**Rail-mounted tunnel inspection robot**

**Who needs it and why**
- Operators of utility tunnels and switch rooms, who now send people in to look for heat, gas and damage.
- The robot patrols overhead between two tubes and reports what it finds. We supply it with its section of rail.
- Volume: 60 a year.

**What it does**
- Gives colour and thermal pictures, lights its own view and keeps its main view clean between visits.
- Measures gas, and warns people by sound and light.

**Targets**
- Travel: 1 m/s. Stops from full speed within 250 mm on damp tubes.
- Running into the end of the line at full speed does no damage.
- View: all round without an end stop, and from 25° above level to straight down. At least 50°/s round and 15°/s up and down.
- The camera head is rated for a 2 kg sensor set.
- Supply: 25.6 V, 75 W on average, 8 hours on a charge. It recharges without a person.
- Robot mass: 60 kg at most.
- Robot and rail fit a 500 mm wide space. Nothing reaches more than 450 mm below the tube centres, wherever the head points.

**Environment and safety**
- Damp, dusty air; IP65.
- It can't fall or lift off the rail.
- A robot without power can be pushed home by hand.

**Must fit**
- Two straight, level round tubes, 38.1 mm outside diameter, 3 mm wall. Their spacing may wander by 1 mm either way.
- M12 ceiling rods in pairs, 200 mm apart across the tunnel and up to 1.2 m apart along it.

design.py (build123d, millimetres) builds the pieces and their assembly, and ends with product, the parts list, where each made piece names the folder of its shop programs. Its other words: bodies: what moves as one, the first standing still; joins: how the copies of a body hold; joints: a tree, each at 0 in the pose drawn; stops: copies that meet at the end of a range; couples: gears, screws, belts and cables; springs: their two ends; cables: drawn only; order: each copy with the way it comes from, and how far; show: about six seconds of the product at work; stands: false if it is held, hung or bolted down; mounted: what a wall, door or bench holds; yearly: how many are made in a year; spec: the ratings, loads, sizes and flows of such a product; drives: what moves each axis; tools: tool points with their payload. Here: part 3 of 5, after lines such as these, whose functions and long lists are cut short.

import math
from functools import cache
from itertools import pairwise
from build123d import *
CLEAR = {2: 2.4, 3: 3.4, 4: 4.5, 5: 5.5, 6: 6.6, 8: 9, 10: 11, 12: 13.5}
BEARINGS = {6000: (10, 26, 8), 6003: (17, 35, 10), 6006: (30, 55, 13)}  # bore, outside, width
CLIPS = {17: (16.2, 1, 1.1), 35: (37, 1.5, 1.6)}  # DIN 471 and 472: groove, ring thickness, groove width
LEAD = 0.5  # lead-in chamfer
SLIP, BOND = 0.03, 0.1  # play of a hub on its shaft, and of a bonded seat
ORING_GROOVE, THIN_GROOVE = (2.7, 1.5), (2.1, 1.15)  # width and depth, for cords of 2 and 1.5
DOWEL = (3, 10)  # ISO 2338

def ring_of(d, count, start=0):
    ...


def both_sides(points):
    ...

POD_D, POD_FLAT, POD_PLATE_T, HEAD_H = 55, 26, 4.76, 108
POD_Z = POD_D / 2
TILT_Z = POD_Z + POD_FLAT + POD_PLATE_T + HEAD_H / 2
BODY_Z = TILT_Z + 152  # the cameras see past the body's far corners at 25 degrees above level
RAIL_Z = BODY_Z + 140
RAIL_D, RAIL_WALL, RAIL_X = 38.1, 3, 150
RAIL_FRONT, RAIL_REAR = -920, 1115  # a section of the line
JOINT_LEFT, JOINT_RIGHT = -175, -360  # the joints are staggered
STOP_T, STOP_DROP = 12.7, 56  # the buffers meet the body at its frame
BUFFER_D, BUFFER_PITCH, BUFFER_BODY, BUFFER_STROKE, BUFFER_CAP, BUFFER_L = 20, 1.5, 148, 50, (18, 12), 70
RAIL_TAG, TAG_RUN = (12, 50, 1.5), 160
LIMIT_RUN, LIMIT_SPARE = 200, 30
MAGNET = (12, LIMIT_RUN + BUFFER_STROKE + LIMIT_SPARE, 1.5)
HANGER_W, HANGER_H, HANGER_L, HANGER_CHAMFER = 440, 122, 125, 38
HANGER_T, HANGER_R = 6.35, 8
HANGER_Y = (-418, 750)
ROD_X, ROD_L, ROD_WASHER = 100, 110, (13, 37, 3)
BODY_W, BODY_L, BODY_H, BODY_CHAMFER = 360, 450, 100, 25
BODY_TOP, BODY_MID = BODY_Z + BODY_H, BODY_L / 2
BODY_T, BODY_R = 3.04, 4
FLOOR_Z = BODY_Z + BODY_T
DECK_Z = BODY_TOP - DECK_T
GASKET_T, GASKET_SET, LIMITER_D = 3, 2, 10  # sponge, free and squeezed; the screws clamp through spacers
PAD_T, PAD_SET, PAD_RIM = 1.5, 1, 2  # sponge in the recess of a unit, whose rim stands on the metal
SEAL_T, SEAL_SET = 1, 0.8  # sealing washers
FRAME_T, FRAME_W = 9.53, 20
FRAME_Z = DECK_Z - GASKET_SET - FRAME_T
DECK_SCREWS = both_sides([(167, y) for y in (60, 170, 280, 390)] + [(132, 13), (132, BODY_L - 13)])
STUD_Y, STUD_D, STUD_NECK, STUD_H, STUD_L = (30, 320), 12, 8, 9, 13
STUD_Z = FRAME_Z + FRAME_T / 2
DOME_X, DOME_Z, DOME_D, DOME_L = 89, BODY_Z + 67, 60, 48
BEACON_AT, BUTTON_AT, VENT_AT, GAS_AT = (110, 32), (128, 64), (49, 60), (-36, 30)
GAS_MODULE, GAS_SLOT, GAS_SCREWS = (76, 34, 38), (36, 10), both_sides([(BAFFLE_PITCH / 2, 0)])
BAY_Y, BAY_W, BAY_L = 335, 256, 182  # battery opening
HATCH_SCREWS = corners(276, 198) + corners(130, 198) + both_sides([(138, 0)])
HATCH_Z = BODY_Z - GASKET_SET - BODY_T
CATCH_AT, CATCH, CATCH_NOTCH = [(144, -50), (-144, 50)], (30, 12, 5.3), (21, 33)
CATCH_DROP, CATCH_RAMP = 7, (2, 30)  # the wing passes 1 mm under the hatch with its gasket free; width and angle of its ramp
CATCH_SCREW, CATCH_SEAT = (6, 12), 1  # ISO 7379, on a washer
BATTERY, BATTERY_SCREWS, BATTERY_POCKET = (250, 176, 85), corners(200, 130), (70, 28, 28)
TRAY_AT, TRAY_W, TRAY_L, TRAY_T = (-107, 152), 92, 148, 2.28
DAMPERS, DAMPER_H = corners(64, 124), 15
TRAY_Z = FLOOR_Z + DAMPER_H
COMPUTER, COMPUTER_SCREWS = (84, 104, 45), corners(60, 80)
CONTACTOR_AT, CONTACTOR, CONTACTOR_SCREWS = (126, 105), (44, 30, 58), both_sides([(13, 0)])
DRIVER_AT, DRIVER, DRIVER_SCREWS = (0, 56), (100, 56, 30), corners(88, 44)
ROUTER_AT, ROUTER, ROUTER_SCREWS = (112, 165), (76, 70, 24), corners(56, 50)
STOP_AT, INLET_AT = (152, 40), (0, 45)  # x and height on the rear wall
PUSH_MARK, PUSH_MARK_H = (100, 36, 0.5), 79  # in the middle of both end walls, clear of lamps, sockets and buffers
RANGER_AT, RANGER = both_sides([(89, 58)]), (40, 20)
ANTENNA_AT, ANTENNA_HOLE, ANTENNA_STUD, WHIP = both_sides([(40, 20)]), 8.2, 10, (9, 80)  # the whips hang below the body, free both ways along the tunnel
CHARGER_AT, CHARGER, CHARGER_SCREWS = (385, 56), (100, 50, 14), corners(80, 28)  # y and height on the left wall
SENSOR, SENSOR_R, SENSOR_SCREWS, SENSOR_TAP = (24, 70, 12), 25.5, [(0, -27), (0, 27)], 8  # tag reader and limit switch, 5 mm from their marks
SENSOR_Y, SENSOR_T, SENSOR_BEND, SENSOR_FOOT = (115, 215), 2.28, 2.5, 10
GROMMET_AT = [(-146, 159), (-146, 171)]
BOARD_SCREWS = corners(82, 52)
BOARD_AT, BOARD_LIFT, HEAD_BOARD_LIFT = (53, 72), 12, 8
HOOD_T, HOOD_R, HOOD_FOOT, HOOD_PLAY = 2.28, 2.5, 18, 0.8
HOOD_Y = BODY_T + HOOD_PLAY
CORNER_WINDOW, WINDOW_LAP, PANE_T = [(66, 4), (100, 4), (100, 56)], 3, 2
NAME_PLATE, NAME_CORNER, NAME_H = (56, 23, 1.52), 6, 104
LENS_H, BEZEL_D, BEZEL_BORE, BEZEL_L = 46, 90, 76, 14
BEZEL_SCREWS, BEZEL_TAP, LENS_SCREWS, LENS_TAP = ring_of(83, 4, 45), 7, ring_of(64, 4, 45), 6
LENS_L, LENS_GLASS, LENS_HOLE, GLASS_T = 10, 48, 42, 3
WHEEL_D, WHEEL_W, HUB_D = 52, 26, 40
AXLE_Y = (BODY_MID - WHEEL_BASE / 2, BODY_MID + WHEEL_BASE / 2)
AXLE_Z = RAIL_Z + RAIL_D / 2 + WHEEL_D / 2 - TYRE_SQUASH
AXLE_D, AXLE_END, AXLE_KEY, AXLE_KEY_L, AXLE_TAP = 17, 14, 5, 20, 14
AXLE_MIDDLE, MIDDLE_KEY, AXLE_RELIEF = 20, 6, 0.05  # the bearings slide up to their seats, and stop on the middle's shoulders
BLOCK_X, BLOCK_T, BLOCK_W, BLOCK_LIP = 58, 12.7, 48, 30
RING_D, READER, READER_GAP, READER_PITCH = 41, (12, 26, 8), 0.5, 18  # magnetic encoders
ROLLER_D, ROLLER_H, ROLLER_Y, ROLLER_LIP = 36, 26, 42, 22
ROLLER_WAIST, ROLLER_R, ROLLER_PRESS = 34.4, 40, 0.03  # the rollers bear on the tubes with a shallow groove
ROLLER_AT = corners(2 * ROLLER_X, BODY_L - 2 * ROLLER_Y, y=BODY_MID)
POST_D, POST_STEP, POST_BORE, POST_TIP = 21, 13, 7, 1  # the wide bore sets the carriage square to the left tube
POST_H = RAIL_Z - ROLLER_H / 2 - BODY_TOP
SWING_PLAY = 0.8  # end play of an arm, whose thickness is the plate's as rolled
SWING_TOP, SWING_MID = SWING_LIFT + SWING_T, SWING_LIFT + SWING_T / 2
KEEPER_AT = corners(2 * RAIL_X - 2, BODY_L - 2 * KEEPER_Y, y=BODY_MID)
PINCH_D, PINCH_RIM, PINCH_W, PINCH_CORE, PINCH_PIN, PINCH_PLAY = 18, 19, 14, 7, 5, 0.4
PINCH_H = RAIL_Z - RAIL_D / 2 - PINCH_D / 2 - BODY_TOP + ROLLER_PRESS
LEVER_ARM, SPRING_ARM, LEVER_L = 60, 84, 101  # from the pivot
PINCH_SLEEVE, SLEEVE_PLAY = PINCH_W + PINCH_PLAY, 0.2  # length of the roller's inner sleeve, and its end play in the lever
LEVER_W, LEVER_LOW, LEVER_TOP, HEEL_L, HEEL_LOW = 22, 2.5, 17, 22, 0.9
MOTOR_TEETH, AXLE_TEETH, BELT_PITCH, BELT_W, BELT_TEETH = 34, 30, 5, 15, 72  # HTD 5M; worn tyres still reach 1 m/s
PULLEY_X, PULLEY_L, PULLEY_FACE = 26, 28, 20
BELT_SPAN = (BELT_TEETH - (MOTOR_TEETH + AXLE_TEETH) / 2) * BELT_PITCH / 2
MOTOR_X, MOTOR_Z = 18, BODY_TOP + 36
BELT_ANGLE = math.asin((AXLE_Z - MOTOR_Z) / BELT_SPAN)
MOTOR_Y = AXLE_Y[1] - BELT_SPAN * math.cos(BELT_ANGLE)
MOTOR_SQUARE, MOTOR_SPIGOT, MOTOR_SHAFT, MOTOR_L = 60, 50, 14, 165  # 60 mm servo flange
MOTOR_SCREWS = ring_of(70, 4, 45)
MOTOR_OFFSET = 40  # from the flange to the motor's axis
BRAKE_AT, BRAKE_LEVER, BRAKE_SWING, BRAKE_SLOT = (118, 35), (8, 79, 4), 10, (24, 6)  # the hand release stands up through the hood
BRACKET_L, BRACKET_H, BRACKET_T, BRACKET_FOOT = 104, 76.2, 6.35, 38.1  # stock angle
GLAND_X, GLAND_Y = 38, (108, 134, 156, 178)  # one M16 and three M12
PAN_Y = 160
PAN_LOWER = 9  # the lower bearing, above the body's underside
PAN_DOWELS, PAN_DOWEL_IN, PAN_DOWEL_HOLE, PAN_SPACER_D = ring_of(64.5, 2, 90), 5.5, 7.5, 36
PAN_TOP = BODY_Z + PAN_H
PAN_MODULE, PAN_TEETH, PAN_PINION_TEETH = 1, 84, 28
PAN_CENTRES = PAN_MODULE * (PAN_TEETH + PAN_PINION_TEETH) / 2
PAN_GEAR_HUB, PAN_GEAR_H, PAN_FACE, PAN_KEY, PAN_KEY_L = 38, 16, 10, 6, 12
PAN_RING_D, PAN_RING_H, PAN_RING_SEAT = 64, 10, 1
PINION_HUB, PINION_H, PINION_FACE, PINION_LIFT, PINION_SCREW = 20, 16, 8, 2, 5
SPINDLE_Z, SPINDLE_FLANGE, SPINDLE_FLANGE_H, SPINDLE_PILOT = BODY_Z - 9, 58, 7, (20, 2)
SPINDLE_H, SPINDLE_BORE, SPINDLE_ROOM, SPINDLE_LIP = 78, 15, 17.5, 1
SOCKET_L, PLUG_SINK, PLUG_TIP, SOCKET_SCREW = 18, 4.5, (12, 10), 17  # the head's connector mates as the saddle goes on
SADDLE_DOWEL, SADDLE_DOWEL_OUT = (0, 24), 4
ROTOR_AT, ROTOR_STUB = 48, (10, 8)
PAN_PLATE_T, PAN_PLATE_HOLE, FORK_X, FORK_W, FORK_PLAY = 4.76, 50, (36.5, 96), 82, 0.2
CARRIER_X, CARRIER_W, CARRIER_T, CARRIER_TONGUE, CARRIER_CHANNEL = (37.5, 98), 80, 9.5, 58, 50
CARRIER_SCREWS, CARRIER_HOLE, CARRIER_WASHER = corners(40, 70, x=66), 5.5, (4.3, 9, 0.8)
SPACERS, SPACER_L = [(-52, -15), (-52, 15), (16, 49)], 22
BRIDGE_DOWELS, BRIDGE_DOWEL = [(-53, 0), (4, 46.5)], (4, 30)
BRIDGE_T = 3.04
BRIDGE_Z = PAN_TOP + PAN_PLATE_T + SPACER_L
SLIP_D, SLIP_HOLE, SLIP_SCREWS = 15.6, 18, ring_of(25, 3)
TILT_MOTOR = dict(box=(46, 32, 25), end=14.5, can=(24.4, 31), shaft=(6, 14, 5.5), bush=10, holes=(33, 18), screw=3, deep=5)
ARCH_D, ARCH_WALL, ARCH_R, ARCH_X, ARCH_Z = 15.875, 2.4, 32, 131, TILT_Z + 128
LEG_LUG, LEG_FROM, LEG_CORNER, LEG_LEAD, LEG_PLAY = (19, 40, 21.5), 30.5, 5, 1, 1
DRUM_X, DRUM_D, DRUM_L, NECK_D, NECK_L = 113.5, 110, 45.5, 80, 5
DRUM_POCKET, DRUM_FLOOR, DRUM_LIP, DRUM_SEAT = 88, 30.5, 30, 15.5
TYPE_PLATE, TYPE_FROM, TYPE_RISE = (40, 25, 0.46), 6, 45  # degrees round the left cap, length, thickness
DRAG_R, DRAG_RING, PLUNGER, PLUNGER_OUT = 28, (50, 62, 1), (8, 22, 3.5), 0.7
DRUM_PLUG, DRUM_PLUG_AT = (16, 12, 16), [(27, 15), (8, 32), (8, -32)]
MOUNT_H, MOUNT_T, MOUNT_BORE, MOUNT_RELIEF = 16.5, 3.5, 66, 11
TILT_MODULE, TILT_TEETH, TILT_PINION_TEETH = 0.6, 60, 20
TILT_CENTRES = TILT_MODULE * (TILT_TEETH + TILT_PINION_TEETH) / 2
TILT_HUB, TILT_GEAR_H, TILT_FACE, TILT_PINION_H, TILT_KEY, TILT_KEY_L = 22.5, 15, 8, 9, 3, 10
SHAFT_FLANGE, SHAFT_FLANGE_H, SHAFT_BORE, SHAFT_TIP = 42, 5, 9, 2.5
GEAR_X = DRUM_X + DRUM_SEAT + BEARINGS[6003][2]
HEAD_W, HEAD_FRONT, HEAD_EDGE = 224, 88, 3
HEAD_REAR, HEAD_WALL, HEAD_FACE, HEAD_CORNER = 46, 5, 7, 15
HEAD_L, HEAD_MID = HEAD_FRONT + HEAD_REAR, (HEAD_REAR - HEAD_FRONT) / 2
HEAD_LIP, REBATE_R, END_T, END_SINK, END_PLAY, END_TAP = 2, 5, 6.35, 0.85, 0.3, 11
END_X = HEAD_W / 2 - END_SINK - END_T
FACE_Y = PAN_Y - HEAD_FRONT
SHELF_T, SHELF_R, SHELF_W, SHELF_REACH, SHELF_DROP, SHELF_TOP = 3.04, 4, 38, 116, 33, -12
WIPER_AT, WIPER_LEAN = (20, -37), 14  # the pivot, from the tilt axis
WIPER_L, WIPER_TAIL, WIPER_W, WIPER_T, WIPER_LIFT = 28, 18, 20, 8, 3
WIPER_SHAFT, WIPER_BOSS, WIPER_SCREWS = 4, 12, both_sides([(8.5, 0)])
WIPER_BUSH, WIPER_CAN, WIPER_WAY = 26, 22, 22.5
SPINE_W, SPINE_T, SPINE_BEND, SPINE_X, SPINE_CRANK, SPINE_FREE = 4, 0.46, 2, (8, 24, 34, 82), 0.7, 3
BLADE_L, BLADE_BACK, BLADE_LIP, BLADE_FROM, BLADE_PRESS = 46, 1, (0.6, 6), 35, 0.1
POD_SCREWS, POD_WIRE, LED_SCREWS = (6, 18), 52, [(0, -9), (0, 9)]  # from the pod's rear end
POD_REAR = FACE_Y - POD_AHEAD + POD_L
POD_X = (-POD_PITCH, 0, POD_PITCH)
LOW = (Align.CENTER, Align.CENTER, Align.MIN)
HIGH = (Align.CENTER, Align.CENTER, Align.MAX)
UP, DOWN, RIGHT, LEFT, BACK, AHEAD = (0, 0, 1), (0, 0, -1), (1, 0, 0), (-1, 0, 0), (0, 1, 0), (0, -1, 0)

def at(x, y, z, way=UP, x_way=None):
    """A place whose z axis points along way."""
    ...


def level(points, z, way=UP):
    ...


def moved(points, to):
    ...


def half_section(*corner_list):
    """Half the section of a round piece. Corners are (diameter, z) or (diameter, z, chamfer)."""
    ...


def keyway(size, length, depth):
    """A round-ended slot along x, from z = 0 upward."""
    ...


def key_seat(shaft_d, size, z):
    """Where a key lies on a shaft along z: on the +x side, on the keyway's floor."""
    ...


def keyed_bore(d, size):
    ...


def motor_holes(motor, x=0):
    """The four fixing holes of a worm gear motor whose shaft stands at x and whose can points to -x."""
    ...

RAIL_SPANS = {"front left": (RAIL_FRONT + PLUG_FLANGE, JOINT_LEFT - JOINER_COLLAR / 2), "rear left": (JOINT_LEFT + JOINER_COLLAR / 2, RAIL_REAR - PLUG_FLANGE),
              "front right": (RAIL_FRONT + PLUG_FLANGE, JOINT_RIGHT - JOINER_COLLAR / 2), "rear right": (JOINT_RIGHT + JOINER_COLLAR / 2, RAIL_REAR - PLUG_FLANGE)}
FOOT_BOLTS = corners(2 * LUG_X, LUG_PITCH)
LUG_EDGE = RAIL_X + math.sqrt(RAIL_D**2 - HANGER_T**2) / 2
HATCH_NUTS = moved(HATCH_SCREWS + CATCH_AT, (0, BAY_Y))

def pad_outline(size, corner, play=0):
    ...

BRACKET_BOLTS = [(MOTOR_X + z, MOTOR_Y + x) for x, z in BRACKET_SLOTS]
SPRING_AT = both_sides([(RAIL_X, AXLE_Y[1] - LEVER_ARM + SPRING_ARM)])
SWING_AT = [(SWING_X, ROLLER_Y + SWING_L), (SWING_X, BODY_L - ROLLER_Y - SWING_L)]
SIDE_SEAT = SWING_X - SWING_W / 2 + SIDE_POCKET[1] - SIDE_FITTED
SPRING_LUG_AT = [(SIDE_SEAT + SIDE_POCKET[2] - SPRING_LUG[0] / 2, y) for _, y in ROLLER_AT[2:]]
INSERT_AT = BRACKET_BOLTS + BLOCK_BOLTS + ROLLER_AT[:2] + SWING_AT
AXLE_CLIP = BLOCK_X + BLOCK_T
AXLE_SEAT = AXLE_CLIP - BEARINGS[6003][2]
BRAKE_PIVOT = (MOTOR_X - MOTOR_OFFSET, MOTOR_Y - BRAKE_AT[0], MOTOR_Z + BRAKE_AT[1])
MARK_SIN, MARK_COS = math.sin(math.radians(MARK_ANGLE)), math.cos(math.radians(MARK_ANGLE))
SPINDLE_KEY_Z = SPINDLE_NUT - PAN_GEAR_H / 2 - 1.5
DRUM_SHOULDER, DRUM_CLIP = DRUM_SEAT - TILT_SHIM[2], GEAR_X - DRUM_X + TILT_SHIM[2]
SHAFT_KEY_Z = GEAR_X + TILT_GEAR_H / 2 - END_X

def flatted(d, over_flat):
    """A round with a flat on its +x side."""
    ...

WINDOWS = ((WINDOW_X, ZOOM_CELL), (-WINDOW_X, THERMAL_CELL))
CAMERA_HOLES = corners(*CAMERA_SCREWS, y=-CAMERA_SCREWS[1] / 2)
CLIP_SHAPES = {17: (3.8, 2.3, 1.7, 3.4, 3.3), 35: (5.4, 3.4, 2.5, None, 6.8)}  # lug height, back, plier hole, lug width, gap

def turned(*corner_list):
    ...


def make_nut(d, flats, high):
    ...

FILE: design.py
def make_bore_circlip(size):
    outer, (lug, back, hole, _, gap) = CLIPS[size][0] / 2, CLIP_SHAPES[size]
    reach, across = outer - lug + hole, gap / 2 + hole
    turn = math.asin(across / reach)
    with BuildPart() as clip:
        with BuildSketch() as flat:
            Circle(outer + back)
            with Locations((0, -0.2 * back)):
                Circle(outer - 0.8 * back, mode=Mode.SUBTRACT)
            with Locations(Rot(0, 0, math.degrees(turn)) * Pos(-gap / 4, -outer)):
                Rectangle(2 * hole + gap / 2, 2 * lug)
            mirror(about=Plane.YZ)
            Circle(outer, mode=Mode.INTERSECT)
            Rectangle(gap, 2 * outer, align=(Align.CENTER, Align.MAX), mode=Mode.SUBTRACT)
            fillet(flat.vertices(), 0.2 * back)
            with Locations(both_sides([(across, -reach * math.cos(turn))])):
                Circle(hole / 2, mode=Mode.SUBTRACT)
        extrude(amount=CLIPS[size][1])
    return clip.part


def make_key(size, length):
    return keyway(size, length, size)


def make_lock_nut():
    with BuildPart() as nut:
        revolve(half_section((30, 0), (38, 0), (45, 1.5), (45, 7, 0.5), (30, 7)), Axis.Z)
        with PolarLocations(45 / 2, 4):
            Box(4, 5, 7, align=LOW, mode=Mode.SUBTRACT)
    return nut.part


def make_gland(d, cable):
    with BuildPart() as gland:
        revolve(half_section((cable, -8), (d, -8), (d, 0), (d + 2, 0), (d + 2, 18, 2), (cable, 18)), Axis.Z)
        add(make_nut(d, d + 3, 3.5))
    return gland.part


MOTOR_R, AXLE_R = MOTOR_TEETH * BELT_PITCH / (2 * math.pi), AXLE_TEETH * BELT_PITCH / (2 * math.pi)  # the pulleys' pitch radii
BELT_LAND, BELT_BACK, BELT_TOOTH = 0.57, 1.17, 1.5
PULLEY_HUB, PULLEY_SCREW = 33, PULLEY_L - 4
PORT_D, PORT_H, LAMP_STUD = 8, 2.5, 12

# Each box: the middle of its mounting face, its size (negative height: it hangs), its screws and their thread, its sockets.
BOXES = {
    "Battery": ((0, BAY_Y, HATCH_Z + BODY_T), BATTERY, BATTERY_SCREWS, 5, {"out": (AHEAD, 20, 68)}),
    "Contactor": ((*CONTACTOR_AT, FLOOR_Z), CONTACTOR, CONTACTOR_SCREWS, 4, {"battery": (BACK, 116, 53), "charge": (BACK, 128, 53), "stop": (BACK, 140, 53), "inlet": (RIGHT, 105, 52),
                                                                             "driver": (AHEAD, 114, 52), "board": (AHEAD, 114, 36), "computer": (AHEAD, 128, 55),
                                                                             "router": (AHEAD, 140, 56), "button": (AHEAD, 140, 44)}),
    "Computer": ((*TRAY_AT, TRAY_Z + TRAY_T), COMPUTER, COMPUTER_SCREWS, 4, {"gas": (AHEAD, -82, 31), "board": (AHEAD, -72, 46), "driver": (AHEAD, -100, 46), "supply": (AHEAD, -125, 55),
                                                                             "router": (BACK, -104, 48), "tag": (BACK, -135, 36), "left": (BACK, -140, 59), "right": (BACK, -130, 59)}),
    "Servo driver": ((*DRIVER_AT, DECK_Z), (*DRIVER[:2], -DRIVER[2]), DRIVER_SCREWS, 4, {"motor": (BACK, GLAND_X, 71), "feedback": (BACK, 22, 76), "odometer": (BACK, 10, 79),
                                                                                         "supply": (RIGHT, 56, 72), "bus": (LEFT, 60, 72), "limits": (LEFT, 72, 82)}),
    "Router": ((*ROUTER_AT, DECK_Z), (*ROUTER[:2], -ROUTER[2]), ROUTER_SCREWS, 4, {"camera": (LEFT, GLAND_Y[2], 76), "head": (LEFT, 194, 85), "supply": (AHEAD, 104, 80),
                                                                                   "computer": (BACK, 100, 76), "left": (BACK, 135, 80), "right": (BACK, 144, 80)}),
    "Gas module": ((*GAS_AT, FLOOR_Z), GAS_MODULE, GAS_SCREWS, 4, {"out": (BACK, -60, 31)}),
}
BOX_TAP = 10
ZOOM, THERMAL, CAMERA_GAP = (50, 92, 62), (46, 72, 56), 1
CAMERA_FRONT = -HEAD_FRONT + HEAD_FACE + CAMERA_GAP - HEAD_MID
FRONT_CAMERA_L, WIPER_MOTOR_L, WIPER_OUT, ODOMETER_RING_L = 58, 66, 16, 17
CAMERA_SOCKET, SOCKET_THREAD = (35, 44), (12, 1, 7)  # M12, on the front camera's side: out from its axis and behind its flange; diameter, pitch and length
ELBOW, CLIP_AT, CLIP_H = (16, 22), (95, 42), 5  # the plug's outlet, along the socket and below it; the clip's y and height over the deck, and its eye


def port(box, name, local=False):
    """The mouth of a socket: its face's way, then its place across and its height in the body."""
    origin, size, _, _, sockets = BOXES[box]
    way, across, high = sockets[name]
    z = BODY_Z + high
    if box == "Battery":  # its plug lies in a pocket, and so passes the opening with it
        size = (size[0], size[1] - 2 * BATTERY_POCKET[1])
    spot = Vector(origin[0] + way[0] * (size[0] / 2 + PORT_H), across, z) if way[0] else Vector(across, origin[1] + way[1] * (size[1] / 2 + PORT_H), z)
    return tuple(spot - Vector(origin) if local else spot)


def make_box(name):
    _, (width, length, high), screws, thread, sockets = BOXES[name]
    with BuildPart() as box:
        with BuildSketch():
            RectangleRounded(width, length, 2)
        extrude(amount=high)
        if name == "Battery":
            with Locations((sockets["out"][1], -length / 2, high)):
                Box(*BATTERY_POCKET, align=(Align.CENTER, Align.MIN, Align.MAX), mode=Mode.SUBTRACT)
        if name == "Gas module":  # the gasket's recess, and the inlet
            extrude(pad_outline(GAS_MODULE, 2), PAD_SET, mode=Mode.SUBTRACT)
            add(keyway(*GAS_SLOT[::-1], 4), mode=Mode.SUBTRACT)
        with Locations([at(*port(name, socket, True), sockets[socket][0]) for socket in sockets]):
            Cylinder(PORT_D / 2, PORT_H, align=HIGH)
        with Locations(screws):
            Cylinder(thread / 2, 2 * BOX_TAP, mode=Mode.SUBTRACT)
    return box.part


def make_charger():
    with BuildPart() as pad:
        with BuildSketch():
            RectangleRounded(*CHARGER[:2], 8)
        extrude(amount=CHARGER[2])
        chamfer(pad.edges().group_by(Axis.Z)[-1], 2)
        extrude(pad_outline(CHARGER, 6), PAD_SET, mode=Mode.SUBTRACT)
        with Locations(CHARGER_SCREWS):
            Cylinder(4 / 2, BOX_TAP, align=LOW, mode=Mode.SUBTRACT)
    return pad.part


def make_sensor():
    """Its back lies on z = 0."""
    with BuildPart() as sensor:
        with BuildSketch():
            RectangleRounded(*SENSOR[:2], 3)
        extrude(amount=SENSOR[2])
        with Locations(SENSOR_SCREWS):
            Cylinder(4 / 2, SENSOR_TAP, align=LOW, mode=Mode.SUBTRACT)
    return sensor.part


def make_transmitter():
    """The receiver's like, with the socket of the site's supply on its upper edge."""
    with BuildPart() as pad:
        add(make_charger())
        with Locations(at(0, CHARGER[1] / 2, CHARGER[2] / 2, BACK)):
            Cylinder(6, 10, align=LOW)
    return pad.part


def make_buffer():
    cap, rod = BUFFER_L - BUFFER_CAP[1], BUFFER_L - BUFFER_CAP[1] - BUFFER_STROKE
    return turned((0, rod - BUFFER_BODY), (BUFFER_D, rod - BUFFER_BODY, 1), (BUFFER_D, rod, 1), (6, rod), (6, cap), (BUFFER_CAP[0], cap), (BUFFER_CAP[0], BUFFER_L, 1), (0, BUFFER_L))


def make_pinch_roller():
    half = PINCH_W / 2
    with BuildPart() as roller:
        revolve(half_section((PINCH_CORE + 0.1, -half), (PINCH_RIM, -half, LEAD), (PINCH_RIM, half, LEAD), (PINCH_CORE + 0.1, half)), Axis.Z)
        with BuildSketch(Plane.XZ):
            with Locations((PINCH_D / 2 + ROLLER_R, 0)):
                Circle(ROLLER_R)
        revolve(axis=Axis.Z, mode=Mode.SUBTRACT)
    return roller.part


def make_wiper_blade():
    """Its back lies on z = 0."""
    with BuildPart() as blade:
        Box(BLADE_L, SPINE_W, BLADE_BACK, align=(Align.MIN, Align.CENTER, Align.MAX))
        Box(BLADE_L, BLADE_LIP[0], BLADE_BACK + BLADE_LIP[1], align=(Align.MIN, Align.CENTER, Align.MAX))
    return blade.part


def make_plunger():
    (d, length, pin), tip = PLUNGER, DRUM_X - END_X - END_T - DRAG_RING[2] - PLUNGER_OUT
    return turned((0, -length), (d, -length, 0.8), (d, 0, 0.5), (pin, 0), (pin, tip, 0.3), (0, tip))


def make_damper():
    return turned((4, 0), (15, 0), (15, DAMPER_H), (4, DAMPER_H), (4, DAMPER_H - 6.5), (0, DAMPER_H - 6.5), (0, 6.5), (4, 6.5))


def dome(d, high, stud):
    """A round-nosed lamp cover on a threaded stud."""
    with BuildPart() as cover:
        with BuildSketch(Plane.XZ):
            with BuildLine():
                Polyline((1, high), (0, high), (0, -LAMP_STUD), (stud / 2, -LAMP_STUD), (stud / 2, 0), (d / 2 - 3, 0), (d / 2, 10), (d / 2, high - d / 2 + 1))
                TangentArc((d / 2, high - d / 2 + 1), (1, high), tangent=(0, 1))
            make_face()
        revolve(axis=Axis.Z)
    return cover.part


def make_dome():
    with BuildPart() as cover:
        add(dome(DOME_D, DOME_L, 16))
        with Locations((0, 0, DOME_L - 5)):
            Cylinder(9, 5, align=LOW, mode=Mode.SUBTRACT)
    return cover.part


def make_dome_led():
    return turned((0, DOME_L - 5), (18, DOME_L - 5), (18, DOME_L - 1.1), (10, DOME_L - 0.3), (0, DOME_L))


def make_beacon():
    with BuildPart() as beacon:
        add(dome(28, 38, 16))
        revolve(half_section((0, 0), (34, 0), (34, 4, 1), (0, 4)), Axis.Z)  # collar
    return beacon.part


def make_power_button():
    return turned((0, -29), (19, -29), (19, 0), (25, 0), (25, 14, 2), (17, 14), (17, 19, 2), (0, 19))


def make_vent():
    return turned((0, -10), (12, -10), (12, 0), (19, 0), (19, 6, 1.5), (0, 6))


def make_stop_button():
    return turned((0, -47), (21, -47), (21, -13), (22, -13), (22, 0), (29.5, 0), (29.5, 11, 1), (18, 11), (18, 20), (40, 20, 1), (40, 39, 8), (0, 39))


def make_antenna():
    """Its whip points along y."""
    with BuildPart() as antenna:
        revolve(half_section((0, -ANTENNA_STUD), (8, -ANTENNA_STUD), (8, 0), (14, 0), (14, 18, 2), (0, 18)), Axis.Z)
        with Locations(at(0, 0, 10, BACK)):
            add(turned((0, 0), (WHIP[0], 0), (WHIP[0], WHIP[1], 2), (0, WHIP[1])))
    return antenna.part


def make_ranger():
    d, high = RANGER
    return turned((0, -LAMP_STUD), (16, -LAMP_STUD), (16, 0), (d, 0, 1), (d, high, 1), (d - 6, high), (d / 2, high - 6), (0, high - 6))


def make_inlet():
    """With its cap screwed on."""
    return turned((0, -LAMP_STUD), (16, -LAMP_STUD), (16, 0), (24, 0), (24, 3), (20, 3), (20, 16, 1), (0, 16))


def make_head_socket():
    with BuildPart() as socket_body:
        Cylinder((SPINDLE_ROOM - BOND) / 2, SOCKET_L, align=LOW)
        extrude(flatted(PLUG_TIP[0] + BOND, PLUG_TIP[0] - 1 + BOND), PLUG_TIP[1] + BOND, mode=Mode.SUBTRACT)
        with Locations((SOCKET_SCREW - 9, 0)):  # groove for the set screw
            Box(2, CLEAR[3], SPINDLE_FLANGE_H, align=(Align.MIN, Align.CENTER, Align.MIN), mode=Mode.SUBTRACT)
    return socket_body.part


def make_head_plug():
    with BuildPart() as plug:
        Cylinder((SPINDLE_BORE - BOND) / 2, PLUG_SINK + SPINDLE_LIP, align=LOW)
        extrude(flatted(PLUG_TIP[0], PLUG_TIP[0] - 1), PLUG_SINK + SPINDLE_LIP + PLUG_TIP[1])
        chamfer(plug.edges().group_by(Axis.Z)[-1], LEAD)
    return plug.part


def make_push_mark():
    with BuildPart() as mark:
        with BuildSketch():
            RectangleRounded(*PUSH_MARK[:2], 6)
        extrude(amount=PUSH_MARK[2])
    return mark.part


def make_drum_plug():
    with BuildPart() as plug:
        with BuildSketch():
            RectangleRounded(*DRUM_PLUG[:2], 1)
        extrude(amount=DRUM_PLUG[2])
    return plug.part


def brake_lever_outline():
    """Its pivot is the origin, and it stands along -y."""
    width, length, _ = BRAKE_LEVER
    with BuildSketch() as outline:
        with Locations((0, (width / 2 - length) / 2)):
            SlotOverall(length + width / 2, width, rotation=90)
    return outline.sketch


def make_brake_lever():
    with BuildPart() as lever:
        extrude(brake_lever_outline(), BRAKE_LEVER[2] / 2, both=True)
    return lever.part


def make_travel_motor():
    """z is the output axis; the motor, with brake and encoder, lies along x."""
    middle = -MOTOR_OFFSET
    with BuildPart() as motor:
        with BuildSketch():
            RectangleRounded(MOTOR_SQUARE, MOTOR_SQUARE, 4)
        extrude(amount=middle - MOTOR_SQUARE / 2)
        Cylinder(MOTOR_SPIGOT / 2, 3, align=LOW)
        with Locations(at(MOTOR_SQUARE / 2, 0, middle, RIGHT)):
            Cylinder(MOTOR_SQUARE / 2 - 2, 16, align=LOW)
        with BuildSketch(Plane(at(MOTOR_SQUARE / 2 + 16, 0, middle, RIGHT))) as frame:
            Rectangle(MOTOR_SQUARE, MOTOR_SQUARE)
            chamfer(frame.vertices(), 7)
        extrude(amount=MOTOR_L - MOTOR_SQUARE / 2 - 16)
        with Locations((BRAKE_AT[0], -BRAKE_AT[1], middle)):  # fork of the brake's release lever
            Box(22, 18, 12)
        with BuildSketch(Plane((BRAKE_AT[0], -BRAKE_AT[1], middle))):
            add(brake_lever_outline())
            add(brake_lever_outline(), rotation=-BRAKE_SWING)
            Circle((BRAKE_LEVER[0] + BOND) / 2)
        extrude(amount=(BRAKE_LEVER[2] + BOND) / 2, both=True, mode=Mode.SUBTRACT)
        with Locations([(MOTOR_Y - y, -12, -10) for y in GLAND_Y[:2]]):  # power and feedback sockets
            Cylinder(6, PORT_H, align=LOW)
        Cylinder(MOTOR_SHAFT / 2 + 0.05, 60, mode=Mode.SUBTRACT)
        with Locations(MOTOR_SCREWS):
            Cylinder(5 / 2, BOX_TAP, align=HIGH, mode=Mode.SUBTRACT)
    return motor.part


def make_travel_output():
    with BuildPart() as shaft:
        revolve(half_section((0, -29.9), (MOTOR_SHAFT, -29.9), (MOTOR_SHAFT, PULLEY_X + PULLEY_L - MOTOR_X, LEAD), (0, PULLEY_X + PULLEY_L - MOTOR_X)), Axis.Z)
        with Locations(key_seat(MOTOR_SHAFT, AXLE_KEY, PULLEY_X + PULLEY_L / 2 - MOTOR_X)):
            add(keyway(AXLE_KEY, AXLE_KEY_L, AXLE_KEY), mode=Mode.SUBTRACT)
    return shaft.part


def make_pulley(bore, key, teeth):
    tip = teeth * BELT_PITCH / math.pi - 2 * BELT_LAND
    flange = round(tip + 4.4)
    with BuildPart() as pulley:
        revolve(half_section((0, 0), (flange, 0), (flange, 1.5), (tip, 1.5), (tip, PULLEY_FACE - 1.5), (flange, PULLEY_FACE - 1.5), (flange, PULLEY_FACE),
                             (PULLEY_HUB, PULLEY_FACE), (PULLEY_HUB, PULLEY_L), (0, PULLEY_L)), Axis.Z)
        with BuildSketch(Plane.XY.offset(1.5)):
            with PolarLocations(tip / 2 - 0.4, teeth):
                Circle(BELT_TOOTH + 0.2)
        extrude(amount=PULLEY_FACE - 3, mode=Mode.SUBTRACT)
        extrude(keyed_bore(bore, key), PULLEY_L, mode=Mode.SUBTRACT)
        with Locations(at(0, 0, PULLEY_SCREW, BACK)):
            Cylinder(5 / 2, PULLEY_HUB, align=LOW, mode=Mode.SUBTRACT)
    return pulley.part


def belt_loop(rise):
    """Round both pulleys, at this height over their pitch circles."""
    a, b = MOTOR_R + rise, AXLE_R + rise
    with BuildSketch() as loop:
        with BuildLine():
            ThreePointArc((0, a), (-a, 0), (0, -a))
            Line((0, -a), (BELT_SPAN, -b))
            ThreePointArc((BELT_SPAN, -b), (BELT_SPAN + b, 0), (BELT_SPAN, b))
            Line((BELT_SPAN, b), (0, a))
        make_face()
    return loop.sketch


def make_belt():
    """Round the motor's pulley, at the origin, and the axle's, along x."""
    a, b, steps = MOTOR_R - BELT_LAND - 0.4, AXLE_R - BELT_LAND - 0.4, round(BELT_SPAN / BELT_PITCH)
    teeth = [(k * BELT_PITCH, side * (a + (b - a) * k / steps)) for side in (-1, 1) for k in range(steps + 1)]
    teeth += [(x, y) for x, y in ring_of(2 * a, MOTOR_TEETH, 90) if x < -1] + [(x + BELT_SPAN, y) for x, y in ring_of(2 * b, AXLE_TEETH, 90) if x > 1]
    with BuildPart() as belt:
        with BuildSketch():
            add(belt_loop(BELT_BACK))
            add(belt_loop(-BELT_LAND), mode=Mode.SUBTRACT)
            with Locations(teeth):
                Circle(BELT_TOOTH)
        extrude(amount=BELT_W / 2, both=True)
    return belt.part


def make_reader():
    """The middle of its mounting face is the origin; its ring lies toward +x."""
    with BuildPart() as reader:
        Box(*READER, align=LOW)
        with Locations([(-1, side * READER_PITCH / 2, READER[2]) for side in (-1, 1)]):
            CounterBoreHole(CLEAR[3] / 2, 3, 3.2)
    return reader.part


def make_odometer_ring():
    with BuildPart() as ring:
        revolve(half_section((AXLE_MIDDLE, 0), (RING_D, 0), (RING_D, READER[2]), (PULLEY_HUB, READER[2]), (PULLEY_HUB, ODOMETER_RING_L), (AXLE_MIDDLE, ODOMETER_RING_L)), Axis.Z)
        with Locations(at(0, 0, ODOMETER_RING_L - 4, BACK)):
            Cylinder(5 / 2, PULLEY_HUB, align=LOW, mode=Mode.SUBTRACT)
    return ring.part


def make_tilt_ring():
    with BuildPart() as ring:
        revolve(half_section((0, 0), (TILT_HUB, 0), (TILT_HUB, 6), (RING_D, 6), (RING_D, 14), (TILT_HUB, 14), (TILT_HUB, TILT_GEAR_H), (0, TILT_GEAR_H)), Axis.Z)
        extrude(keyed_bore(BEARINGS[6003][0], TILT_KEY), TILT_GEAR_H, mode=Mode.SUBTRACT)
    return ring.part


def make_worm_motor(motor):
    (length, width, high), (can, can_l) = motor["box"], motor["can"]
    with BuildPart() as case:
        with BuildSketch():
            with Locations((motor["end"] - length / 2, 0)):
                RectangleRounded(length, width, 3)
        extrude(amount=-high)
        Cylinder(motor["bush"] / 2, 1, align=LOW)
        with Locations(at(motor["end"] - length, 0, -high / 2, LEFT)):
            Cylinder(can / 2, can_l, align=LOW)
        Cylinder(motor["shaft"][0] / 2 + 0.05, 2 * high - 4, mode=Mode.SUBTRACT)
        with Locations(motor_holes(motor)):
            Cylinder(motor["screw"] / 2, motor["deep"], align=HIGH, mode=Mode.SUBTRACT)
    return case.part


def make_flatted_shaft(d, out, over_flat, inside, flat_from=3):
    with BuildPart() as shaft:
        with Locations((0, 0, -inside)):
            Cylinder(d / 2, inside + flat_from, align=LOW)
        extrude(flatted(d, over_flat), out)
    return shaft.part


def make_slip_ring():
    """Its flange lies on z = 0."""
    drop = BRIDGE_Z + BRIDGE_T - SPINDLE_Z - ROTOR_AT - 3
    with BuildPart() as stator:
        revolve(half_section((6.1, -drop), (SLIP_D, -drop), (SLIP_D, 0), (32, 0), (32, 2.4), (SLIP_D, 2.4), (SLIP_D, 4), (0, 4), (0, -2), (6.1, -2)), Axis.Z)
        with Locations(SLIP_SCREWS):
            Hole(CLEAR[3] / 2)
    return stator.part


def make_slip_rotor():
    (stub, stub_l), top = ROTOR_STUB, BRIDGE_Z + BRIDGE_T - SPINDLE_Z - ROTOR_AT - 2.1
    return turned((0, -stub_l), (stub, -stub_l, LEAD), (stub, 0), (12, 0), (12, 2.9), (6, 2.9), (6, top), (0, top))


def make_front_camera():
    with BuildPart() as camera:
        revolve(half_section((0, -FRONT_CAMERA_L), (54, -FRONT_CAMERA_L, 3), (54, -3), (72, -3), (72, 0), (38, 0), (38, 5), (24, 5), (20, 2), (0, 3)), Axis.Z)
        with Locations(LENS_SCREWS):
            Hole(CLEAR[3] / 2)
        with Locations(at(0, 0, -CAMERA_SOCKET[1], RIGHT)):
            Cylinder(SOCKET_THREAD[0] / 2, CAMERA_SOCKET[0], align=LOW)
    return camera.part


def make_camera_plug():
    """An elbow: the socket enters its nut from below, and the lead leaves along -y."""
    d, _, deep = SOCKET_THREAD
    with BuildPart() as plug:
        revolve(half_section((d, 0), (15, 0, LEAD), (15, 10), (14, 10), (14, 24, 2), (0, 24), (0, deep), (d, deep)), Axis.Z)
        with Locations(at(0, 0, ELBOW[0], AHEAD)):
            Cylinder(5, ELBOW[1], align=LOW)
    return plug.part


def make_cable_clip():
    """Its pad lies on z = 0, and the lead runs along x."""
    with BuildPart() as clip:
        Box(10, 12, 2, align=LOW)
        with Locations(at(0, 0, CLIP_H, RIGHT)):
            Cylinder(4, 6)
            Hole(4.6 / 2)
    return clip.part


def make_camera(size, lens):
    """Stands on z = 0 and looks toward -y."""
    with BuildPart() as camera:
        with Locations((0, CAMERA_FRONT + 8, 0)):
            Box(size[0], size[1] - 8, size[2], align=(Align.CENTER, Align.MIN, Align.MIN))
        with Locations(at(0, CAMERA_FRONT, SHELF_DROP, BACK)):
            Cylinder(lens / 2, 8, align=LOW)
            Cone(lens / 2 - 3, lens / 4, 4, align=LOW, mode=Mode.SUBTRACT)
        with Locations(CAMERA_HOLES):
            Cylinder(3 / 2, 6, align=LOW, mode=Mode.SUBTRACT)
    return camera.part


def make_disc(d, high):
    return turned((0, 0), (d, 0), (d, high), (0, high))


def make_wiper_motor():
    with BuildPart() as motor:
        revolve(half_section((0, -WIPER_MOTOR_L), (WIPER_CAN, -WIPER_MOTOR_L, 1), (WIPER_CAN, 0), (WIPER_BOSS - SLIP, 0), (WIPER_BOSS - SLIP, 1.5), (WIPER_SHAFT + 0.1, 1.5),
                             (WIPER_SHAFT + 0.1, -12), (0, -12)), Axis.Z)
        with Locations(WIPER_SCREWS):
            Cylinder(2 / 2, 4, align=HIGH, mode=Mode.SUBTRACT)
    return motor.part


def make_cable_bush(hole, bore, length):
    """Its rim lies on z = 0."""
    return turned((bore, -length), (hole, -length, 0.2), (hole, 0), (hole + 2, 0), (hole + 2, 1), (bore, 1, 0.3))


def make_pod_lamp():
    with BuildPart() as lamp:
        revolve(half_section((0, 0), (42, 0), (42, 11), (38, 11), (26, 4), (8, 4), (8, 8, 2), (0, 8)), Axis.Z)
        with Locations(LED_SCREWS):
            Hole(CLEAR[3] / 2)
    return lamp.part


# ================================================================ where the copies stand
SIDES = (RIGHT, LEFT)
BELT_WAY = (0, math.cos(BELT_ANGLE), math.sin(BELT_ANGLE))
KEY_WAY = (0, -BELT_WAY[2], BELT_WAY[1])
LEAN = math.radians(WIPER_LEAN)


def up(z):
    return Pos(0, 0, z)


def on(places, points, z=0, way=UP):
    """Places at these points of each of the places."""
    return [place * spot for place in places for spot in level(points, z, way)]


def each(places, *steps):
    return [place * step for place in places for step in steps]


def box_screws(name, z, way):
    return level(moved(BOXES[name][2], BOXES[name][0]), z, way)


RAIL_ENDS = [at(x, y, RAIL_Z, way, x_way) for y, way, x_way in ((RAIL_FRONT, BACK, LEFT), (RAIL_REAR, AHEAD, RIGHT)) for x in (-RAIL_X, RAIL_X)]
RODS = [(x, y) for y in HANGER_Y for x in (-ROD_X, ROD_X)]
HANGER_TOP = RAIL_Z + HANGER_H
HANGERS = [Pos(0, y, RAIL_Z) for y in HANGER_Y]
MARK_WAY = (-MARK_SIN, 0, -MARK_COS)
TRAVEL_RANGE = [RAIL_FRONT + BUFFER_L, RAIL_REAR - BUFFER_L - BODY_L]
RAIL_TAG_Y = [end + SENSOR_Y[0] - way * (LIMIT_RUN + TAG_RUN) for end, way in zip(TRAVEL_RANGE, (-1, 1))]
MAGNET_Y = [end + SENSOR_Y[1] - way * (LIMIT_RUN - MAGNET[1] / 2) for end, way in zip(TRAVEL_RANGE, (-1, 1))]
DOCK = at(-HANGER_W / 2, HANGER_Y[1], BODY_Z + CHARGER_AT[1], LEFT, AHEAD)
SENSORS = [at(-RAIL_X, y, RAIL_Z, (MARK_SIN, 0, MARK_COS), (MARK_COS, 0, -MARK_SIN)) * up(-SENSOR_R - SENSOR[2]) for y in SENSOR_Y]
AXLES = [at(0, y, AXLE_Z, RIGHT, KEY_WAY) for y in AXLE_Y]
AXLE_SIDES = [at(0, y, AXLE_Z, way, KEY_WAY) for y in AXLE_Y for way in SIDES]
OUTPUT = at(MOTOR_X, MOTOR_Y, MOTOR_Z, RIGHT, KEY_WAY)
BRACKET = at(MOTOR_X, MOTOR_Y, BODY_TOP, RIGHT, BACK)
PULLEYS = [OUTPUT * up(PULLEY_X - MOTOR_X), AXLES[1] * up(PULLEY_X)]
ODOMETER_RING = AXLES[0] * at(0, 0, BLOCK_X - LEAD, DOWN)
ODOMETER = at(BLOCK_X, AXLE_Y[0], AXLE_Z - RING_D / 2 - READER_GAP - READER[0] / 2, LEFT, UP)
POSTS = level(ROLLER_AT, BODY_TOP)
GLANDS = [Pos(GLAND_X, y, BODY_TOP) for y in GLAND_Y]
SWINGS = [at(x, y, BODY_TOP + SWING_MID, way) for (x, y), way in zip(SWING_AT, (UP, DOWN))]
CATCHES = level(moved(CATCH_AT, (0, BAY_Y)), BODY_Z, DOWN)
HOOD_FACE = at(0, HOOD_Y + HOOD_T, BODY_TOP, AHEAD)
LENS = HOOD_FACE * Pos(0, LENS_H, HOOD_T)
CAMERA_PLUG = at(CAMERA_SOCKET[0] - SOCKET_THREAD[2], HOOD_Y + HOOD_T + CAMERA_SOCKET[1], BODY_TOP + LENS_H, RIGHT)
CABLE_CLIP = at(BLOCK_X, CLIP_AT[0], BODY_TOP + CLIP_AT[1], LEFT)
DOMES = [at(side * DOME_X, 0, DOME_Z, AHEAD) for side in (-1, 1)]
BEACON, BUTTON, VENT = level((BEACON_AT, BUTTON_AT, VENT_AT), BODY_Z, DOWN)
LEVERS = [at(side * RAIL_X, AXLE_Y[1] - LEVER_ARM, BODY_TOP, UP, BACK) for side in (-1, 1)]
PINCH_ROLLERS = each(LEVERS, at(LEVER_ARM, 0, PINCH_H, BACK))
STOP, INLET, *RANGERS = [at(x, BODY_L, BODY_Z + z, BACK) for x, z in (STOP_AT, INLET_AT, *RANGER_AT)]
ANTENNAS = [at(x, BODY_L, BODY_Z + z, BACK) for x, z in ANTENNA_AT]
CHARGE_PAD = at(-BODY_W / 2, CHARGER_AT[0], BODY_Z + CHARGER_AT[1], LEFT)
HEAD_LID = at(0, PAN_Y + HEAD_REAR, TILT_Z, AHEAD)
BOARDS = [Pos(*BOARD_AT, BODY_Z + BOARD_LIFT), HEAD_LID * up(HEAD_BOARD_LIFT)]
PAN = Pos(0, PAN_Y, 0)
PAN_OUTPUT = PAN * Pos(PAN_CENTRES, 0, PAN_TOP) * Rot(0, 0, 180 / PAN_PINION_TEETH)
PAN_PINION = PAN_OUTPUT * up(PINION_LIFT)
PAN_READER = PAN * at(-PAN_RING_D / 2 - READER_GAP - READER[0] / 2, 0, BRIDGE_Z, DOWN)
DRUMS = [at(way[0] * DRUM_X, PAN_Y, TILT_Z, way, UP) for way in SIDES]
MOUNT = DRUMS[0] * up(DRUM_FLOOR)
TILT_CASE = MOUNT * at(0, -TILT_CENTRES, MOUNT_H, DOWN, AHEAD)
TILT_OUTPUT = TILT_CASE * Rot(0, 0, 180 / TILT_PINION_TEETH)
TILT_READER = DRUMS[1] * Pos(-RING_D / 2 - READER_GAP - READER[0] / 2, 0, DRUM_FLOOR)
CAPS = each(DRUMS, up(DRUM_L))
DRUM_PLUGS = [floor * Pos(*spot) for floor, spot in zip((MOUNT * up(MOUNT_H), *2 * [DRUMS[1] * up(DRUM_FLOOR)]), DRUM_PLUG_AT)]
ENDS = [at(way[0] * END_X, PAN_Y, TILT_Z, way, BACK) for way in SIDES]
SHELVES = [at(x, PAN_Y + HEAD_REAR, TILT_Z, UP, BACK) for x, _ in WINDOWS]
CAMERAS = [Pos(x, PAN_Y + HEAD_MID, TILT_Z - SHELF_DROP) for x, _ in WINDOWS]
CELLS = [at(x, FACE_Y, TILT_Z, AHEAD) for x, _ in WINDOWS]
PIVOT = (WIPER_AT[0], FACE_Y, TILT_Z + WIPER_AT[1])
WIPER_CASE = at(*PIVOT, AHEAD) * up(-HEAD_FACE)
ARM = at(*PIVOT, AHEAD, (-math.sin(LEAN), 0, math.cos(LEAN))) * up(WIPER_LIFT)
POD_SHEET = Pos(0, POD_REAR, POD_Z + POD_FLAT)
PODS = [at(x, POD_REAR, POD_Z, AHEAD, UP) for x in POD_X]
OUTER_PODS, MIDDLE_POD = PODS[::2], PODS[1:2]
SQUEEZE, PAD_SQUEEZE, THIN_SQUEEZE = (GASKET_T - GASKET_SET) / 2, (PAD_T - PAD_SET) / 2, (SEAL_T - SEAL_SET) / 2
READER_SEATS = [(-1, side * READER_PITCH / 2) for side in (-1, 1)]

PLACES = {
    **{f"Rail {span}": [at(RAIL_X * (1 if "right" in span else -1), start, RAIL_Z, BACK)] for span, (start, _) in RAIL_SPANS.items()},
    "Rail joiner": [at(-RAIL_X, JOINT_LEFT, RAIL_Z, BACK), at(RAIL_X, JOINT_RIGHT, RAIL_Z, BACK)],
    "Rail plug": RAIL_ENDS,
    "End stop": each(RAIL_ENDS, up(-STOP_T)),
    "Buffer": on(RAIL_ENDS, [(0, -STOP_DROP)]),
    "Buffer nut": on(RAIL_ENDS, [(0, -STOP_DROP)], -STOP_T, DOWN),
    "Rail tag": [at(-RAIL_X, y, RAIL_Z, BACK, MARK_WAY) for y in RAIL_TAG_Y],
    "Limit magnet": [at(-RAIL_X, y, RAIL_Z, BACK, MARK_WAY) for y in MAGNET_Y],
    "Rail lug": [hanger * at(way[0] * LUG_EDGE, 0, HANGER_T / 2, UP, way) for hanger in HANGERS for way in (LEFT, RIGHT)],
    "Hanger": HANGERS,
    "Foot washer": on(HANGERS, FOOT_BOLTS, -HANGER_T / 2, DOWN),
    "Dock plate": [DOCK],
    "Charge transmitter": [DOCK * Rot(0, 180, 0)],
    "Ceiling rod": level(RODS, HANGER_TOP + ROD_L - 24),
    "Rod washer": level(RODS, HANGER_TOP) + level(RODS, HANGER_TOP - HANGER_T, DOWN),
    "Rod nut": level(RODS, HANGER_TOP + ROD_WASHER[2]) + level(RODS, HANGER_TOP - HANGER_T - ROD_WASHER[2], DOWN),
    # body
    "Body shell": [up(BODY_Z)],
    "Body front": [up(BODY_Z)],
    "Body rear": [at(0, BODY_L, BODY_Z, AHEAD)],
    "Body frame": [up(FRAME_Z)],
    "Lifting stud": [at(way[0] * BODY_W / 2, y, STUD_Z, way) for way in SIDES for y in STUD_Y],
    "Deck gasket": [up(FRAME_Z + FRAME_T - SQUEEZE)],
    "Deck spacer": level(DECK_SCREWS, FRAME_Z + FRAME_T),

    "Battery hatch": [Pos(0, BAY_Y, HATCH_Z)],
    "Hatch gasket": [Pos(0, BAY_Y, BODY_Z - GASKET_SET - SQUEEZE)],
    "Hatch spacer": level(moved(HATCH_SCREWS, (0, BAY_Y)), BODY_Z - GASKET_SET),
    "Hatch nut": level(HATCH_NUTS, FLOOR_Z),
    "Catch washer": CATCHES,
    "Catch spacer": each(CATCHES, up(CATCH_SEAT)),
    "Hatch catch": each(CATCHES, up(CATCH_DROP)),
    "Catch spring": each(CATCHES, up(CATCH_DROP + CATCH[2])),
    "Catch screw": each(CATCHES, up(CATCH_SEAT)),
    "Computer tray": [Pos(*TRAY_AT, TRAY_Z)],
    "Damper": level(moved(DAMPERS, TRAY_AT), FLOOR_Z),
    **{name: [Pos(*box[0])] for name, box in BOXES.items()},
    "Gas gasket": [Pos(*GAS_AT, FLOOR_Z - PAD_SQUEEZE)],
    "Gas baffle": [Pos(*GAS_AT, BODY_Z)],
    "Axis board": BOARDS,
    "Board standoff": on(BOARDS[:1], BOARD_SCREWS, -BOARD_LIFT),
    "Warning dome": each(DOMES, up(SEAL_SET)),
    "Warning LED": each(DOMES, up(SEAL_SET)),
    "Beacon": [BEACON * up(SEAL_SET)],
    "Lamp seal": each([*DOMES, BEACON, *RANGERS, INLET], up(-THIN_SQUEEZE)),
    "Lamp nut": each(DOMES, at(0, 0, -BODY_T, DOWN)) + [Pos(*BEACON_AT, FLOOR_Z)] + each([*RANGERS, INLET], at(0, 0, -BODY_T, DOWN)),
    "Power button": [BUTTON * up(SEAL_SET)],
    "Button seal": [BUTTON * up(-THIN_SQUEEZE)],
    "Button nut": [Pos(*BUTTON_AT, FLOOR_Z)],
    "Vent": [VENT * up(SEAL_SET)],
    "Vent seal": [VENT * up(-THIN_SQUEEZE)],
    "Vent nut": [Pos(*VENT_AT, FLOOR_Z)],
    "Stop button": [STOP * up(SEAL_SET)],
    "Stop button seal": [STOP * up(-THIN_SQUEEZE)],
    "Stop button nut": [STOP * at(0, 0, -BODY_T, DOWN)],
    "Rear sensor": each(RANGERS, up(SEAL_SET)),
    "Supply socket": [INLET * up(SEAL_SET)],
    "Antenna": each(ANTENNAS, up(SEAL_SET)),
    "Antenna seal": each(ANTENNAS, up(-THIN_SQUEEZE)),
    "Antenna nut": each(ANTENNAS, at(0, 0, -BODY_T, DOWN)),
    "Charge receiver": [CHARGE_PAD],
    "Charger gasket": [CHARGE_PAD * up(-PAD_SQUEEZE)],
    "Push mark": [at(0, y, BODY_Z + PUSH_MARK_H, way) for y, way in ((0, AHEAD), (BODY_L, BACK))],
    # carriage
    "Deck": [up(DECK_Z)],
    "Deck insert": level(INSERT_AT, DECK_Z),
    "Bearing block": [at(way[0] * BLOCK_X, y, BODY_TOP, way, (0, way[0], 0)) for y in AXLE_Y for way in SIDES],
    "Axle": AXLES,
    "Axle bearing outer": each(AXLE_SIDES, up(AXLE_SEAT)),
    "Axle bearing inner": each(AXLE_SIDES, up(AXLE_SEAT)),
    "Axle circlip": each(AXLE_SIDES, up(AXLE_CLIP)),
    "Wheel key": each(AXLE_SIDES, key_seat(AXLE_END, AXLE_KEY, RAIL_X)),
    "Wheel hub": each(AXLE_SIDES, up(RAIL_X)),
    "Tyre": each(AXLE_SIDES, up(RAIL_X)),
    "Wheel washer": each(AXLE_SIDES, up(RAIL_X + WHEEL_W / 2)),
    "Motor bracket": [BRACKET],
    "Bracket washer": level(BRACKET_BOLTS, BODY_TOP + BRACKET_T),
    "Travel motor": [at(MOTOR_X, MOTOR_Y, MOTOR_Z, RIGHT, AHEAD)],
    "Travel output": [OUTPUT],
    "Brake lever": [at(*BRAKE_PIVOT, RIGHT, AHEAD)],
    "Motor pulley": PULLEYS[:1],
    "Axle pulley": PULLEYS[1:],
    "Pulley key": [PULLEYS[0] * key_seat(MOTOR_SHAFT, AXLE_KEY, PULLEY_L / 2)],
    "Axle key": [PULLEYS[1] * key_seat(AXLE_MIDDLE, MIDDLE_KEY, PULLEY_L / 2)],
    "Belt": [at(PULLEY_X + PULLEY_FACE / 2, MOTOR_Y, MOTOR_Z, RIGHT, BELT_WAY)],
    "Odometer ring": [ODOMETER_RING],
    "Odometer reader": [ODOMETER],
    "Roller post": POSTS[:2],
    "Arm post": each(POSTS[2:], up(SWING_TOP)),
    "Roller arm": SWINGS,
    "Arm pivot": level(SWING_AT, BODY_TOP),
    "Arm washer": level(SWING_AT, BODY_TOP + SWING_TOP + SWING_PLAY),
    "Spring lug": level(SPRING_LUG_AT, BODY_TOP),
    "Roller spring": [at(SIDE_SEAT, y, BODY_TOP + SWING_MID, RIGHT) for _, y in SPRING_LUG_AT],
    "Guide roller": each(POSTS, up(POST_H)),
    "Roller bearing outer": each(POSTS, up(POST_H), up(POST_H + ROLLER_H - BEARINGS[6000][2])),
    "Roller bearing inner": each(POSTS, up(POST_H), up(POST_H + ROLLER_H - BEARINGS[6000][2])),
    "Post washer": each(POSTS, up(POST_H + ROLLER_H + POST_TIP)),
    "Keeper": level(KEEPER_AT, BODY_TOP),
    "Pivot block": LEVERS,
    "Pinch lever": LEVERS,
    "Pinch pin": on(LEVERS, [(0, -LEVER_W / 2), (LEVER_ARM, -LEVER_W / 2)], PINCH_H, BACK),
    "Pinch roller": PINCH_ROLLERS,
    "Pinch bearing": each(PINCH_ROLLERS, up(-PINCH_SLEEVE / 2)),
    "Pinch spring": level(SPRING_AT, BODY_TOP),
    "Spring seat": level(SPRING_AT, BODY_TOP),
    "Sensor bracket": [at(-RAIL_X, y, BODY_TOP, UP, LEFT) for y in SENSOR_Y],
    "Tag reader": SENSORS[:1],
    "Limit switch": SENSORS[1:],
    "Deck grommet": level(GROMMET_AT, BODY_TOP, DOWN),
    "Power gland": each(GLANDS[:1], up(SEAL_SET)),
    "Signal gland": each(GLANDS[1:], up(SEAL_SET)),
    "Power gland seal": each(GLANDS[:1], up(-THIN_SQUEEZE)),
    "Signal gland seal": each(GLANDS[1:], up(-THIN_SQUEEZE)),
    "Cable clip": [CABLE_CLIP],
    "Hood": [Pos(0, BODY_MID, BODY_TOP)],
    "Hood front": [HOOD_FACE],
    "Hood rear": [at(0, BODY_L - HOOD_Y, BODY_TOP, AHEAD)],
    "Notch cover": [at(0, y, BODY_TOP, UP, way) for way in (LEFT, RIGHT) for y in AXLE_Y],
    "Corner window": [HOOD_FACE * up(-PANE_T), HOOD_FACE * Rot(0, 180, 0)],
    "Name plate": [HOOD_FACE * Pos(0, NAME_H, HOOD_T)],
    "Lens bezel": [LENS],
    "Lens ring": [LENS],
    "Lens glass": [LENS * up(LENS_L - GLASS_T - 1)],
    "Front camera": [LENS * up(-HOOD_T)],
    "Camera plug": [CAMERA_PLUG],
    # pan stage
    "Pan housing": [PAN * up(BODY_Z)],
    "Pan O-ring": [PAN * up(FLOOR_Z + ORING_GROOVE[1] / 2)],
    "Pan seal": [PAN * up(BODY_Z + LEAD)],
    "Pan bearing outer": [PAN * up(BODY_Z + PAN_LOWER), PAN * up(PAN_TOP - BEARINGS[6006][2])],
    "Pan bearing inner": [PAN * up(BODY_Z + PAN_LOWER), PAN * up(PAN_TOP - BEARINGS[6006][2])],
    "Pan spindle": [PAN * up(SPINDLE_Z)],
    "Pan spacer": [PAN * up(BODY_Z + PAN_LOWER + BEARINGS[6006][2])],
    "Plate dowel": on([PAN], PAN_DOWELS, PAN_TOP - PAN_DOWEL_IN),
    "Bridge dowel": on([PAN], BRIDGE_DOWELS, PAN_TOP),
    "Pan key": [PAN * up(SPINDLE_Z) * key_seat(BEARINGS[6006][0], PAN_KEY, SPINDLE_KEY_Z)],
    "Pan gear": [PAN * up(PAN_TOP)],
    "Pan lock nut": [PAN * up(PAN_TOP + PAN_GEAR_H)],
    "Pan encoder ring": [PAN * up(PAN_TOP + PAN_GEAR_H)],
    "Pan encoder reader": [PAN_READER],
    "Pan motor plate": [PAN * up(PAN_TOP)],
    "Pan motor carrier": [PAN * up(PAN_TOP)],
    "Carrier washer": on([PAN], CARRIER_SCREWS, PAN_TOP + CARRIER_T),
    "Pan motor": [PAN * at(PAN_CENTRES, 0, PAN_TOP, UP, LEFT)],
    "Pan output": [PAN_OUTPUT],
    "Pan pinion": [PAN_PINION],
    "Bridge spacer": on([PAN], SPACERS, PAN_TOP + PAN_PLATE_T),
    "Slip ring bridge": [PAN * up(BRIDGE_Z)],
    "Slip ring": [PAN * up(BRIDGE_Z + BRIDGE_T)],
    "Slip ring rotor": [PAN * up(SPINDLE_Z + ROTOR_AT)],
    "Rotor sleeve": [PAN * up(SPINDLE_Z + ROTOR_AT - ROTOR_STUB[1])],
    "Head socket": [PAN * up(SPINDLE_Z + SPINDLE_LIP)],
    # yoke
    "Saddle": [PAN * up(SPINDLE_Z)],
    "Saddle O-ring": [PAN * up(SPINDLE_Z - ORING_GROOVE[1] / 2)],
    "Saddle dowel": on([PAN], [SADDLE_DOWEL], SPINDLE_Z + SADDLE_DOWEL_OUT - DOWEL[1]),
    "Head plug": [PAN * up(SPINDLE_Z - PLUG_SINK)],
    "Arch": [PAN * up(ARCH_Z)],
    "Arch lug": [at(way[0] * ARCH_X, PAN_Y, TILT_Z + LEG_FROM, UP, way) for way in SIDES],
    "Arch sleeve": [PAN * at(0, 0, SPINDLE_Z - PLUG_SINK, DOWN)],
    "Drum": DRUMS,
    "Drum cap": CAPS,
    "Type plate": [CAPS[1] * up(TYPE_FROM) * Rot(0, 0, TYPE_RISE - 90 - TYPE_PLATE[0] / 2)],
    "Drag plunger": on(DRUMS, [(-DRAG_R, 0)], -PLUNGER_OUT, DOWN),
    "Drum plug": DRUM_PLUGS,
    "Cap O-ring": each(CAPS, up(THIN_GROOVE[1] / 2)),
    "Tilt seal": each(DRUMS, up(LEAD)),
    "Tilt bearing outer": each(DRUMS, up(DRUM_SEAT)),
    "Tilt bearing inner": each(DRUMS, up(DRUM_SEAT)),
    "Tilt shim": each(DRUMS[:1], up(DRUM_SHOULDER), up(GEAR_X - DRUM_X)),
    "Drum circlip": each(DRUMS, up(DRUM_CLIP)),
    "Tilt motor mount": [MOUNT],
    "Tilt motor": [TILT_CASE],
    "Tilt output": [TILT_OUTPUT],
    "Tilt pinion": [TILT_OUTPUT * up(TILT_MOTOR["shaft"][1] - TILT_PINION_H)],
    "Tilt encoder reader": [TILT_READER],
    # head
    "Tilt shaft": ENDS,
    "Tilt key": each(ENDS, key_seat(BEARINGS[6003][0], TILT_KEY, SHAFT_KEY_Z)),
    "Tilt gear": [ENDS[0] * up(GEAR_X - END_X)],
    "Tilt encoder ring": [ENDS[1] * up(GEAR_X - END_X)],
    "Shaft circlip": each(ENDS, up(GEAR_X + TILT_GEAR_H - END_X)),
    "Shaft bush": [ENDS[1] * up(GEAR_X + TILT_GEAR_H + SHAFT_TIP - END_X)],
    "Camera housing": [at(0, PAN_Y, TILT_Z, RIGHT, BACK)],
    "End plate": ENDS,
    "Drag ring": each(ENDS, up(END_T)),
    "Head lid": [HEAD_LID],
    "Lid O-ring": [HEAD_LID * up(ORING_GROOVE[1] / 2)],
    "Camera bracket": SHELVES,
    "Zoom camera": CAMERAS[:1],
    "Thermal camera": CAMERAS[1:],
    "Zoom cell": CELLS[:1],
    "Thermal cell": CELLS[1:],
    "Zoom window": [CELLS[0] * up(-GLASS_T)],
    "Thermal window": [CELLS[1] * up(-GLASS_T)],
    "Board spacer": on(BOARDS[1:], BOARD_SCREWS, -HEAD_BOARD_LIFT),
    "Wiper bush": [WIPER_CASE],
    "Wiper motor": [WIPER_CASE],
    "Wiper output": [ARM * up(-WIPER_LIFT - HEAD_FACE) * Rot(0, 0, -90)],
    "Wiper seal": [at(*PIVOT, BACK)],
    "Wiper arm": [ARM],
